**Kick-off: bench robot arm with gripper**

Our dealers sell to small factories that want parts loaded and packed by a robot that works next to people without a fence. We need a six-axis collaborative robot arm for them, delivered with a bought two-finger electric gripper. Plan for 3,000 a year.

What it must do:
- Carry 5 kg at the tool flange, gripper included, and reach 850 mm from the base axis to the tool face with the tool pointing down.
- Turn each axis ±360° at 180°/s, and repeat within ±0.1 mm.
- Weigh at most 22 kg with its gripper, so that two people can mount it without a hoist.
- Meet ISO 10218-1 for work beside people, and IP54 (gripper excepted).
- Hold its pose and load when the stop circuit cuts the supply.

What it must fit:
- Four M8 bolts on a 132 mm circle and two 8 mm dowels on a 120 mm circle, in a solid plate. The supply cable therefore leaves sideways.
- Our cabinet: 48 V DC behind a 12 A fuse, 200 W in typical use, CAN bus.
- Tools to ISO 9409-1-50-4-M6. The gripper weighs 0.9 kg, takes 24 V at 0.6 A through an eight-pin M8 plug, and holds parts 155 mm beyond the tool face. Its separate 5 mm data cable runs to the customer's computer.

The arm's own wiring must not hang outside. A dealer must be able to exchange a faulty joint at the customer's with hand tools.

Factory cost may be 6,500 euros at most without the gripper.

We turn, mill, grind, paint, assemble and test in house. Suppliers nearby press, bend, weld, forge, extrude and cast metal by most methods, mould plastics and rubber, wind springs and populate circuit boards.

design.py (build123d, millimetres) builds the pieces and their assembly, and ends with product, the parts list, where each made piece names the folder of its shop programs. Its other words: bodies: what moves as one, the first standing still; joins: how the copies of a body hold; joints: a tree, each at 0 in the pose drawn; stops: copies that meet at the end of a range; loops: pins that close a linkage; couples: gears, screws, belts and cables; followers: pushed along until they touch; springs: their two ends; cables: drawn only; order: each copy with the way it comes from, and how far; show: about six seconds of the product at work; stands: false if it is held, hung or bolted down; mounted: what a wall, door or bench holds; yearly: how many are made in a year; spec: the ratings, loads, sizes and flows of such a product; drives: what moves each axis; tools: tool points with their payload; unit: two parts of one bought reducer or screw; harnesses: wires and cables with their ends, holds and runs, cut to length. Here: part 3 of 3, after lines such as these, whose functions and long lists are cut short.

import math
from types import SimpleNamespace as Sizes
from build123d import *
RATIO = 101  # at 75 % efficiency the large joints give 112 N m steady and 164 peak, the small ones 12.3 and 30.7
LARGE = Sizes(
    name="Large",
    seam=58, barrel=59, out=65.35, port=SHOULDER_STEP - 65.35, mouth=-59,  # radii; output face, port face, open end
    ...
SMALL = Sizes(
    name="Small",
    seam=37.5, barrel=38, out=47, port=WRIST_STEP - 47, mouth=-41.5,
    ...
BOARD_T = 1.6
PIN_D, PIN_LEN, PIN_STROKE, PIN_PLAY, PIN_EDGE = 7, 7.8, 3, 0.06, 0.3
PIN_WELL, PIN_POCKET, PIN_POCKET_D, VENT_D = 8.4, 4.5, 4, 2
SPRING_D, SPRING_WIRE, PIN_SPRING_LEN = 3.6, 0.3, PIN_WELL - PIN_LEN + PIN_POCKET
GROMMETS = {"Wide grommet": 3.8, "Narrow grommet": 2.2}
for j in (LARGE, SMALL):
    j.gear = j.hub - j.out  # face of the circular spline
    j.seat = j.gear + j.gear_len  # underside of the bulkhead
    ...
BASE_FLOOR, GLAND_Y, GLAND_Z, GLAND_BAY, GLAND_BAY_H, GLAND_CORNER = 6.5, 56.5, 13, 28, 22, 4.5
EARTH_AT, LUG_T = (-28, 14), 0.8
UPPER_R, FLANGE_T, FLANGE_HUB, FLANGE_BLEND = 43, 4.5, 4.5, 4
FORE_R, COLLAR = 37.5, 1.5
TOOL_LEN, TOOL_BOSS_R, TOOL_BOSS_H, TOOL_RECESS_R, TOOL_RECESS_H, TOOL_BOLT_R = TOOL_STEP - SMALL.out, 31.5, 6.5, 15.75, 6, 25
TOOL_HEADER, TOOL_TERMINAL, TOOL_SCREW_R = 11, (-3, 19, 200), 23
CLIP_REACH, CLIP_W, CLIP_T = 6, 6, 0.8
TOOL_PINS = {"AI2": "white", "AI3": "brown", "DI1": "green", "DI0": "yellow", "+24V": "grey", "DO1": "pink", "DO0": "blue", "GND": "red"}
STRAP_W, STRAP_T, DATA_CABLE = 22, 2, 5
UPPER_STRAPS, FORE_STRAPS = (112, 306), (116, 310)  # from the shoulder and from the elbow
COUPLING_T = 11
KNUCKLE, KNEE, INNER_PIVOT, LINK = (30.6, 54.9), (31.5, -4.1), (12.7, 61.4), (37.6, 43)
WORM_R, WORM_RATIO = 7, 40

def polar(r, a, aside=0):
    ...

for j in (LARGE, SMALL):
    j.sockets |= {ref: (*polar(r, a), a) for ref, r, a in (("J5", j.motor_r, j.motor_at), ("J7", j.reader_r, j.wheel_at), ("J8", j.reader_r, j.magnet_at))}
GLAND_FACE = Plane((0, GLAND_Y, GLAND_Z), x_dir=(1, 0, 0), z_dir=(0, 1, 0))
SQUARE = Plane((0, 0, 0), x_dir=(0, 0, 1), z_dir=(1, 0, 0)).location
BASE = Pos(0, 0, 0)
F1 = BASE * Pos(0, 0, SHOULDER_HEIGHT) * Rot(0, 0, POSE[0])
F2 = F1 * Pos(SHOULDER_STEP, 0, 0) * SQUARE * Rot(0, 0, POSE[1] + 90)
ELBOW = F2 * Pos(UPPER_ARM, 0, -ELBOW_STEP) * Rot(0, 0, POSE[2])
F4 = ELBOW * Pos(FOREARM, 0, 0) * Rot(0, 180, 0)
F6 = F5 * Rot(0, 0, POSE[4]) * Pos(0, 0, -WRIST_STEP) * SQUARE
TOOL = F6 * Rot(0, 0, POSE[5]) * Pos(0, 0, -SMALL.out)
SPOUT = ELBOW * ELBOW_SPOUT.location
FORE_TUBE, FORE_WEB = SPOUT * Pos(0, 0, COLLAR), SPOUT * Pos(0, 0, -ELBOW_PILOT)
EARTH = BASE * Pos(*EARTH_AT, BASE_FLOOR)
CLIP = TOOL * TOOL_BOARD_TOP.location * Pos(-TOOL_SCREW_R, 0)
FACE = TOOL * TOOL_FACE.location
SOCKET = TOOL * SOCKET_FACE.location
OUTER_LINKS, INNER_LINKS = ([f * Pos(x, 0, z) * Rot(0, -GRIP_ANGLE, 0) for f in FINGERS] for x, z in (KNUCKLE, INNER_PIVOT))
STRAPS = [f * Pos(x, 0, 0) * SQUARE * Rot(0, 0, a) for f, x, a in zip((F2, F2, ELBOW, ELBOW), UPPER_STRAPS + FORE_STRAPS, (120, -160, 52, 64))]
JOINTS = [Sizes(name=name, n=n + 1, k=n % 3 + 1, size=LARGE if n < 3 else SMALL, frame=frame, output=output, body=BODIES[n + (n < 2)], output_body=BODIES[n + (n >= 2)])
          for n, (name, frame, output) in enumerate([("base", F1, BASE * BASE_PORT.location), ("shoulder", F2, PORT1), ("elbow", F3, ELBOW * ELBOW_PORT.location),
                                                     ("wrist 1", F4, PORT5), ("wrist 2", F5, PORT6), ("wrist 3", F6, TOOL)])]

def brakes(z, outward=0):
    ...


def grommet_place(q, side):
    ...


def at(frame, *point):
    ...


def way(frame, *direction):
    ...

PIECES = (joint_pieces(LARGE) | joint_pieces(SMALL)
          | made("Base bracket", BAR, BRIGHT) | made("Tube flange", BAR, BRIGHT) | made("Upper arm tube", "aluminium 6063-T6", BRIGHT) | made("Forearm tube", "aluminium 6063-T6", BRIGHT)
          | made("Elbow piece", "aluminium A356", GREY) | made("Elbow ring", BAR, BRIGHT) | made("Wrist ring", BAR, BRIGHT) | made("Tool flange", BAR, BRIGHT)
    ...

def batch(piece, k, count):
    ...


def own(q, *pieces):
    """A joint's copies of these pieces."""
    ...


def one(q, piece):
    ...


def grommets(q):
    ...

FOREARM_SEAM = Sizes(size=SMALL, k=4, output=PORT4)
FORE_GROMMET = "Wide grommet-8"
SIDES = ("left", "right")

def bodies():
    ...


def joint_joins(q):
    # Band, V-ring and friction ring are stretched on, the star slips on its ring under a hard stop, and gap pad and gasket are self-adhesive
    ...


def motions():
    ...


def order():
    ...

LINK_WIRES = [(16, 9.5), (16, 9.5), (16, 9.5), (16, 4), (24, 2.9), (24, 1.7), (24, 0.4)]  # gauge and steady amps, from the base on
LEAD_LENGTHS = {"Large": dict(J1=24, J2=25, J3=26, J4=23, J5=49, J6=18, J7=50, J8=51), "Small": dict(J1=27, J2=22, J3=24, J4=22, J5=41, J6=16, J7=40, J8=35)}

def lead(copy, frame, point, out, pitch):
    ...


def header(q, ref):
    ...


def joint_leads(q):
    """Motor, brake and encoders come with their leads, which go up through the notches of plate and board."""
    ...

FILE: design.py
def board_end(q, side, **more):
    """A link passes the board in a grommet, at the middle eye or at the port's notch, and parts there for terminal and bus plug."""
    lengths, (power, bus), hold = LEAD_LENGTHS[q.size.name], ("J1", "J3") if side == "eye" else ("J2", "J4"), f"{q.name} {side}"
    return {"from": hold, "ends": {f"{q.name} power": {**header(q, power), **more}, f"{q.name} bus": {**header(q, bus), "keyed": "each lead reaches only its own socket", **more}},
            "holds": {hold: {"by": grommets(q)[side], "at": at(grommet_place(q, side), 0, 0, BOARD_T / 2), "along": way(q.frame), "after": grommets(q)[side]}},
            "runs": [[hold, lengths[power], f"{q.name} power"], {"via": [hold, lengths[bus], f"{q.name} bus"], "cover": "twisted"}]}


def through_tube(q):
    return [at(q.frame, 0, 0, z) for z in (q.size.board - 12, 0, -q.size.out)]


def through_port(q):
    j = q.size
    return [at(q.frame, *p) for p in ((j.grommet_r, 0, j.top + 5), (j.barrel - 2, 0, 5), (j.port - 2, 0, 0))]


def link(k, name, after, length, first, points, second, holds=(), **more):
    """48 V and the bus from one board to the next. It is laid while its link is open, and fed into the next joint as that is put on."""
    (gauge, amps), ends = LINK_WIRES[k], [list(side["ends"]) for side in (first, second)]
    wire = f"AWG{gauge} PTFE flex"  # thin walls and fine strands bear a full turn each way
    pins = [[f"{names[0]}.1", f"{names[0]}.2", *([f"{names[1]}.1", f"{names[1]}.2"] if "bus" in names[-1] else [f"{names[0]}.3", f"{names[0]}.4"])] for names in ends]
    kinds = [("+48V" if gauge == LINK_WIRES[0][0] else "+48V_FUSED>+48V", wire, "red", amps), ("GND", wire, "black", amps), ("CANH", "AWG28 PTFE flex", "white", 0.05), ("CANL", "AWG28 PTFE flex", "blue", 0.05)]
    run = [first["from"], length, *points, second["from"]]
    return {"name": name, "after": after, "ends": first["ends"] | second["ends"], "holds": first["holds"] | dict(holds) | second["holds"],
            "runs": [*first["runs"], {"via": run, "cover": "twisted"}, *second["runs"]],
            "wires": [[net, a, b, f"{size} {colour}", load] for (net, size, colour, load), a, b in zip(kinds, *pins)] + first.get("wires", []), **more}


def harnesses():
    base, shoulder, elbow, wrist1, wrist2, wrist3 = JOINTS
    gland = BASE * GLAND_FACE.location
    inlet = {"from": "strip", "ends": {"strip": {"by": "strip", "at": at(gland, 0, 0, -13), "along": way(gland, 0, 0, -1)}, "cabinet": {"by": "open", "at": at(gland, 0, GLAND_Z - 3.5, 150), "out": way(gland, 0, 0, -1)},
                                       "earth": {"on": "Earth screw-1", "by": "ring M4", "at": at(EARTH, 0, 0, LUG_T), "out": [1, 0, 0], "row": [0, 0, 1]}},
             "holds": {"gland": {"by": "Cable gland-1", "at": at(gland, 0, 0, 15), "along": way(gland)}}, "runs": [["cabinet", 136, "gland", 28, "strip"], ["strip", 39, "earth"]],
             "wires": [["PE", "strip.5", "earth.1", "AWG16 PTFE flex green-yellow"]]}  # the screen's drain wire is crimped in with it
    tool = {"from": "clip", "ends": {"tool power": {"board": "Tool board-1", "ref": "J1", "out": way(TOOL, *polar(1, TOOL_TERMINAL[2]), 0)}, "tool bus": {"board": "Tool board-1", "ref": "J3"}},
            "holds": {"clip": {"by": "Cable clip-1", "at": at(CLIP, CLIP_REACH, 0, CLIP_T + GROMMETS["Narrow grommet"] / 2), "along": way(CLIP, 0, 1, 0)}},
            "runs": [["clip", 19, "tool power"], {"via": ["clip", 22, "tool bus"], "cover": "twisted"}]}
    amps = LINK_WIRES[0][1]
    cores = [["+48V", "1", "1", "red", amps], ["GND", "2", "2", "black", amps], ["CANH", "3", "3", "white AWG28", 0.05], ["CANL", "4", "4", "blue AWG28", 0.05], ["PE", "5", "5", "green-yellow"]]
    return [*[h for q in JOINTS for h in joint_leads(q)],
            link(0, "Base cable", "Earth screw-1", 206, inlet, [at(BASE, 20, 24, GLAND_Z), at(BASE, 26, 0, GLAND_Z - 3), *through_tube(base)[::-1]], board_end(base, "eye", after="@base joint"),
                 cables=[{"kind": "5xAWG16 screened PTFE flex cable, two cores an AWG28 twisted pair", "d": 6.5, "from": "cabinet", "to": "strip", "cores": cores}]),  # the first 150 mm of 6 m; its own cores go on to the board
            link(1, "Shoulder link", "@base joint", 179, board_end(base, "notch"), through_port(base) + through_tube(shoulder)[1::-1], board_end(shoulder, "eye", after="@shoulder joint")),
            link(2, "Upper arm link", "@shoulder joint", 390, board_end(shoulder, "notch"), through_port(shoulder) + through_port(elbow)[::-1], board_end(elbow, "notch", after="@elbow joint")),
            link(3, "Forearm link", "Elbow ring-1", 214, board_end(elbow, "eye", after="@forearm"), [*through_tube(elbow), at(ELBOW, 16, 0, 14), "forearm", 324, *through_port(wrist1)[::-1]],
                 board_end(wrist1, "notch", after="@wrist 1 joint"), holds={"forearm": {"by": FORE_GROMMET, "at": at(FORE_WEB, 0, 0, BOARD_T / 2), "along": way(SPOUT), "after": FORE_GROMMET}}),
            link(4, "Wrist 2 link", "@wrist 1 joint", 130, board_end(wrist1, "eye"), through_tube(wrist1)[:2] + through_port(wrist2)[::-1], board_end(wrist2, "notch", after="@wrist 2 joint")),
            link(5, "Wrist 3 link", "@wrist 2 joint", 130, board_end(wrist2, "eye"), through_tube(wrist2)[:2] + through_port(wrist3)[::-1], board_end(wrist3, "notch", after="@wrist 3 joint")),
            link(6, "Tool link", "Cable clip-1", 124, board_end(wrist3, "eye", after="@tool flange"), [*through_tube(wrist3), at(TOOL, -2, -7, -11), at(TOOL, -11, -13, -12)], tool),
            {"name": "Tool socket leads", "after": "Tool socket-1", "ends": {"socket": lead("Tool socket-1", SOCKET, (0, 0, -7.5), (0, 0, -1), 0.85), "board": {"board": "Tool board-1", "ref": "J2", "fitted_in_place": True}},
             "runs": [["socket", 24, at(TOOL, 21, 0, -11), at(TOOL, 16, 0, -6), "board"]],
             "wires": [[net, f"socket.{pin}", f"board.{pin}", f"AWG28 PTFE {colour}", 0.6 if net[1] != "I" else 0.01] for pin, (net, colour) in enumerate(TOOL_PINS.items(), 1)]},
            {"name": "Gripper lead", "after": "Tool plug-1",
             "ends": {"plug": {"on": "Tool socket-1", "drawn": "Tool plug-1", "by": "M8 8", "at": at(SOCKET, 0, -18, 13), "out": way(SOCKET), "exit": way(SOCKET, 0, -1, 0)},
                      "gripper": {"on": "Gripper coupling-1", "by": "mould", "at": at(TOOL, *polar(SMALL.seam, 122), -TOOL_LEN - COUPLING_T / 2), "out": way(TOOL, *polar(1, 122), 0)}},
             "runs": [["plug", 165, at(TOOL, 32, 52, -18), at(TOOL, -8, 76, -28), at(TOOL, -30, 58, -38), "gripper"]],
             "cables": [{"kind": "8x0.14 cable", "d": 4.5, "from": "plug", "to": "gripper", "amps": 0.6}]}]


def data_cable():
    """The user straps the gripper's data cable on outside; its slack serves one job, not the joints' whole travel"""
    straps = [[body, at(f, r + DATA_CABLE / 2 + 0.2, 0, z), way(f)] for f, body, r in zip(STRAPS, ("upper arm", "upper arm", "forearm", "forearm"), (UPPER_R, UPPER_R, FORE_R, FORE_R))
              for z in (-STRAP_W / 2, STRAP_W / 2)]
    return {"d": DATA_CABLE, "finish": "black rubber", "through": [
        ["base", at(BASE, 20, 205, 3), way(BASE, 0, -1, 0)], ["base", at(BASE, 50, 120, 28)], ["shoulder", at(F1, 70, 88, 10)], ["upper arm", at(STRAPS[0], LARGE.seam + 8, 0, -38)], *straps[:2],
        ["upper arm", at(F2 * Pos(sum(UPPER_STRAPS) / 2, 0, 0) * SQUARE, *polar(UPPER_R + DATA_CABLE, 160), 0)], *straps[2:4],
        *[["forearm", at(ELBOW, *p)] for p in ((72, 48, 0), (45, 28, -42), (42, -8, -46), (58, -38, -24), (80, -43, 6))], *straps[4:],
        *[["forearm", at(F4, *p)] for p in ((0, -43, -27), (-45, -30, -34))], ["wrist 2 link", at(F6, 22, -62, -40)],
        ["tool", at(TOOL, 0, -SMALL.seam, -TOOL_LEN - COUPLING_T / 2), way(TOOL, 0, 1, 0)]]}


product = {
    "name": "Six-axis collaborative robot arm, 5 kg, 850 mm",
    "yearly": 3000,
    "pieces": PIECES,
    "bodies": bodies(),
    "joins": [*[join for q in JOINTS for join in joint_joins(q)], [*own(FOREARM_SEAM, "band", "sliding ring"), "press"],
              ["Tube flange-1", "Upper arm tube-1", "glue"], ["Tube flange-2", "Upper arm tube-1", "glue"], ["Elbow ring-1", "Forearm tube-1", "glue"], ["Wrist ring-1", "Forearm tube-1", "glue"],
              ["Tool dowel-1", "Gripper coupling-1", "press"], *[[pin, "Upper arm tube-1", "press"] for pin in batch("Tube pin", 1, 4)],
              *[[f"{link} strap-{k}", f"{link} tube-1", "tie"] for link in ("Upper arm", "Forearm") for k in (1, 2)]],  # the straps close by hook and loop
    "joints": motions(),
    "stops": [{"joint": f"{q.name} brake", "at": end, "between": own(q, "Brake plunger", "Brake solenoid")} for q in JOINTS for end in (0, PIN_STROKE)],
    "loops": [{"between": [f"{side} fingertip", f"{side} inner link"], "at": at(f, LINK[0], 0, LINK[1]), "axis": way(f, 0, 1, 0)} for side, f in zip(SIDES, INNER_LINKS)],
    "couples": [*[{"follows": f"{q.name} rotor", "drive": q.name, "ratio": RATIO if q.n > 2 else -RATIO, "between": own(q, "wave generator", "circular spline"), "unit": True} for q in JOINTS],
                {"follows": "gripper worm", "drive": "left finger", "ratio": WORM_RATIO, "between": ["Gripper worm-1", "Gripper outer link-1"], "unit": True},
                {"follows": "right finger", "drive": "gripper worm", "ratio": 1 / WORM_RATIO, "between": ["Gripper outer link-2", "Gripper worm-1"], "unit": True}],
    "followers": [{"joint": f"{q.name} brake pin", "between": own(q, "Brake pin", "Brake plunger"), "toward": 1} for q in JOINTS],
    "springs": [{"copy": one(q, "Pin spring"), "from": [q.body, at(f)], "to": [f"{q.name} brake pin", at(f, 0, 0, PIN_SPRING_LEN)]} for q, f in zip(JOINTS, brakes(-PIN_WELL))],
    "drives": [*[{"joint": q.name, "by": own(q, "stator", "rotor"), "rated": q.size.rated, "peak": q.size.peak, "speed": 180, "brake": True} for q in JOINTS],
               *[{"joint": f"{q.name} brake", "by": own(q, "Brake solenoid", "Brake plunger"), "rated": 2, "peak": 2.5, "speed": 100} for q in JOINTS],
               {"joint": "left finger", "by": ["Gripper body-1", "Gripper worm-1"], "rated": 10, "peak": 24, "speed": 80, "brake": True}],  # the gripper has no brake: its worm locks itself
    "tools": [{"on": "Tool flange-1", "at": at(FACE), "payload_kg": 5}],
    "harnesses": harnesses(),
    "cables": [data_cable()],
    "order": order(),
    "show": [{"move": {"left finger": 30}, "seconds": 0.5}, {"move": {"left finger": 10}, "seconds": 0.4},
             {"move": {"shoulder": -15, "elbow": -35, "wrist 1": -50}, "seconds": 1},
             {"move": {"base": 80, "shoulder": 15, "elbow": -60, "wrist 1": -45, "wrist 2": -50}, "seconds": 1.3},
             {"move": {"wrist 3": 180}, "seconds": 1.1},
             {"move": {"base": 0, "shoulder": -15, "elbow": -35, "wrist 1": -50, "wrist 2": 0, "wrist 3": 0}, "seconds": 1.3},
             {"move": {"shoulder": 0, "elbow": 0, "wrist 1": 0, "left finger": 0}, "seconds": 1}],
    "stands": False,
    "mounted": ["Base bracket-1"],  # its four M8 bolts come with the user's table
    "spec": {"grams": 18400 + 900, "volts": 48, "watts": 200, "ip": 54, "mates": [["Base bracket-1", "PCD 132"], ["Tool flange-1", "PCD 50"]]},
}
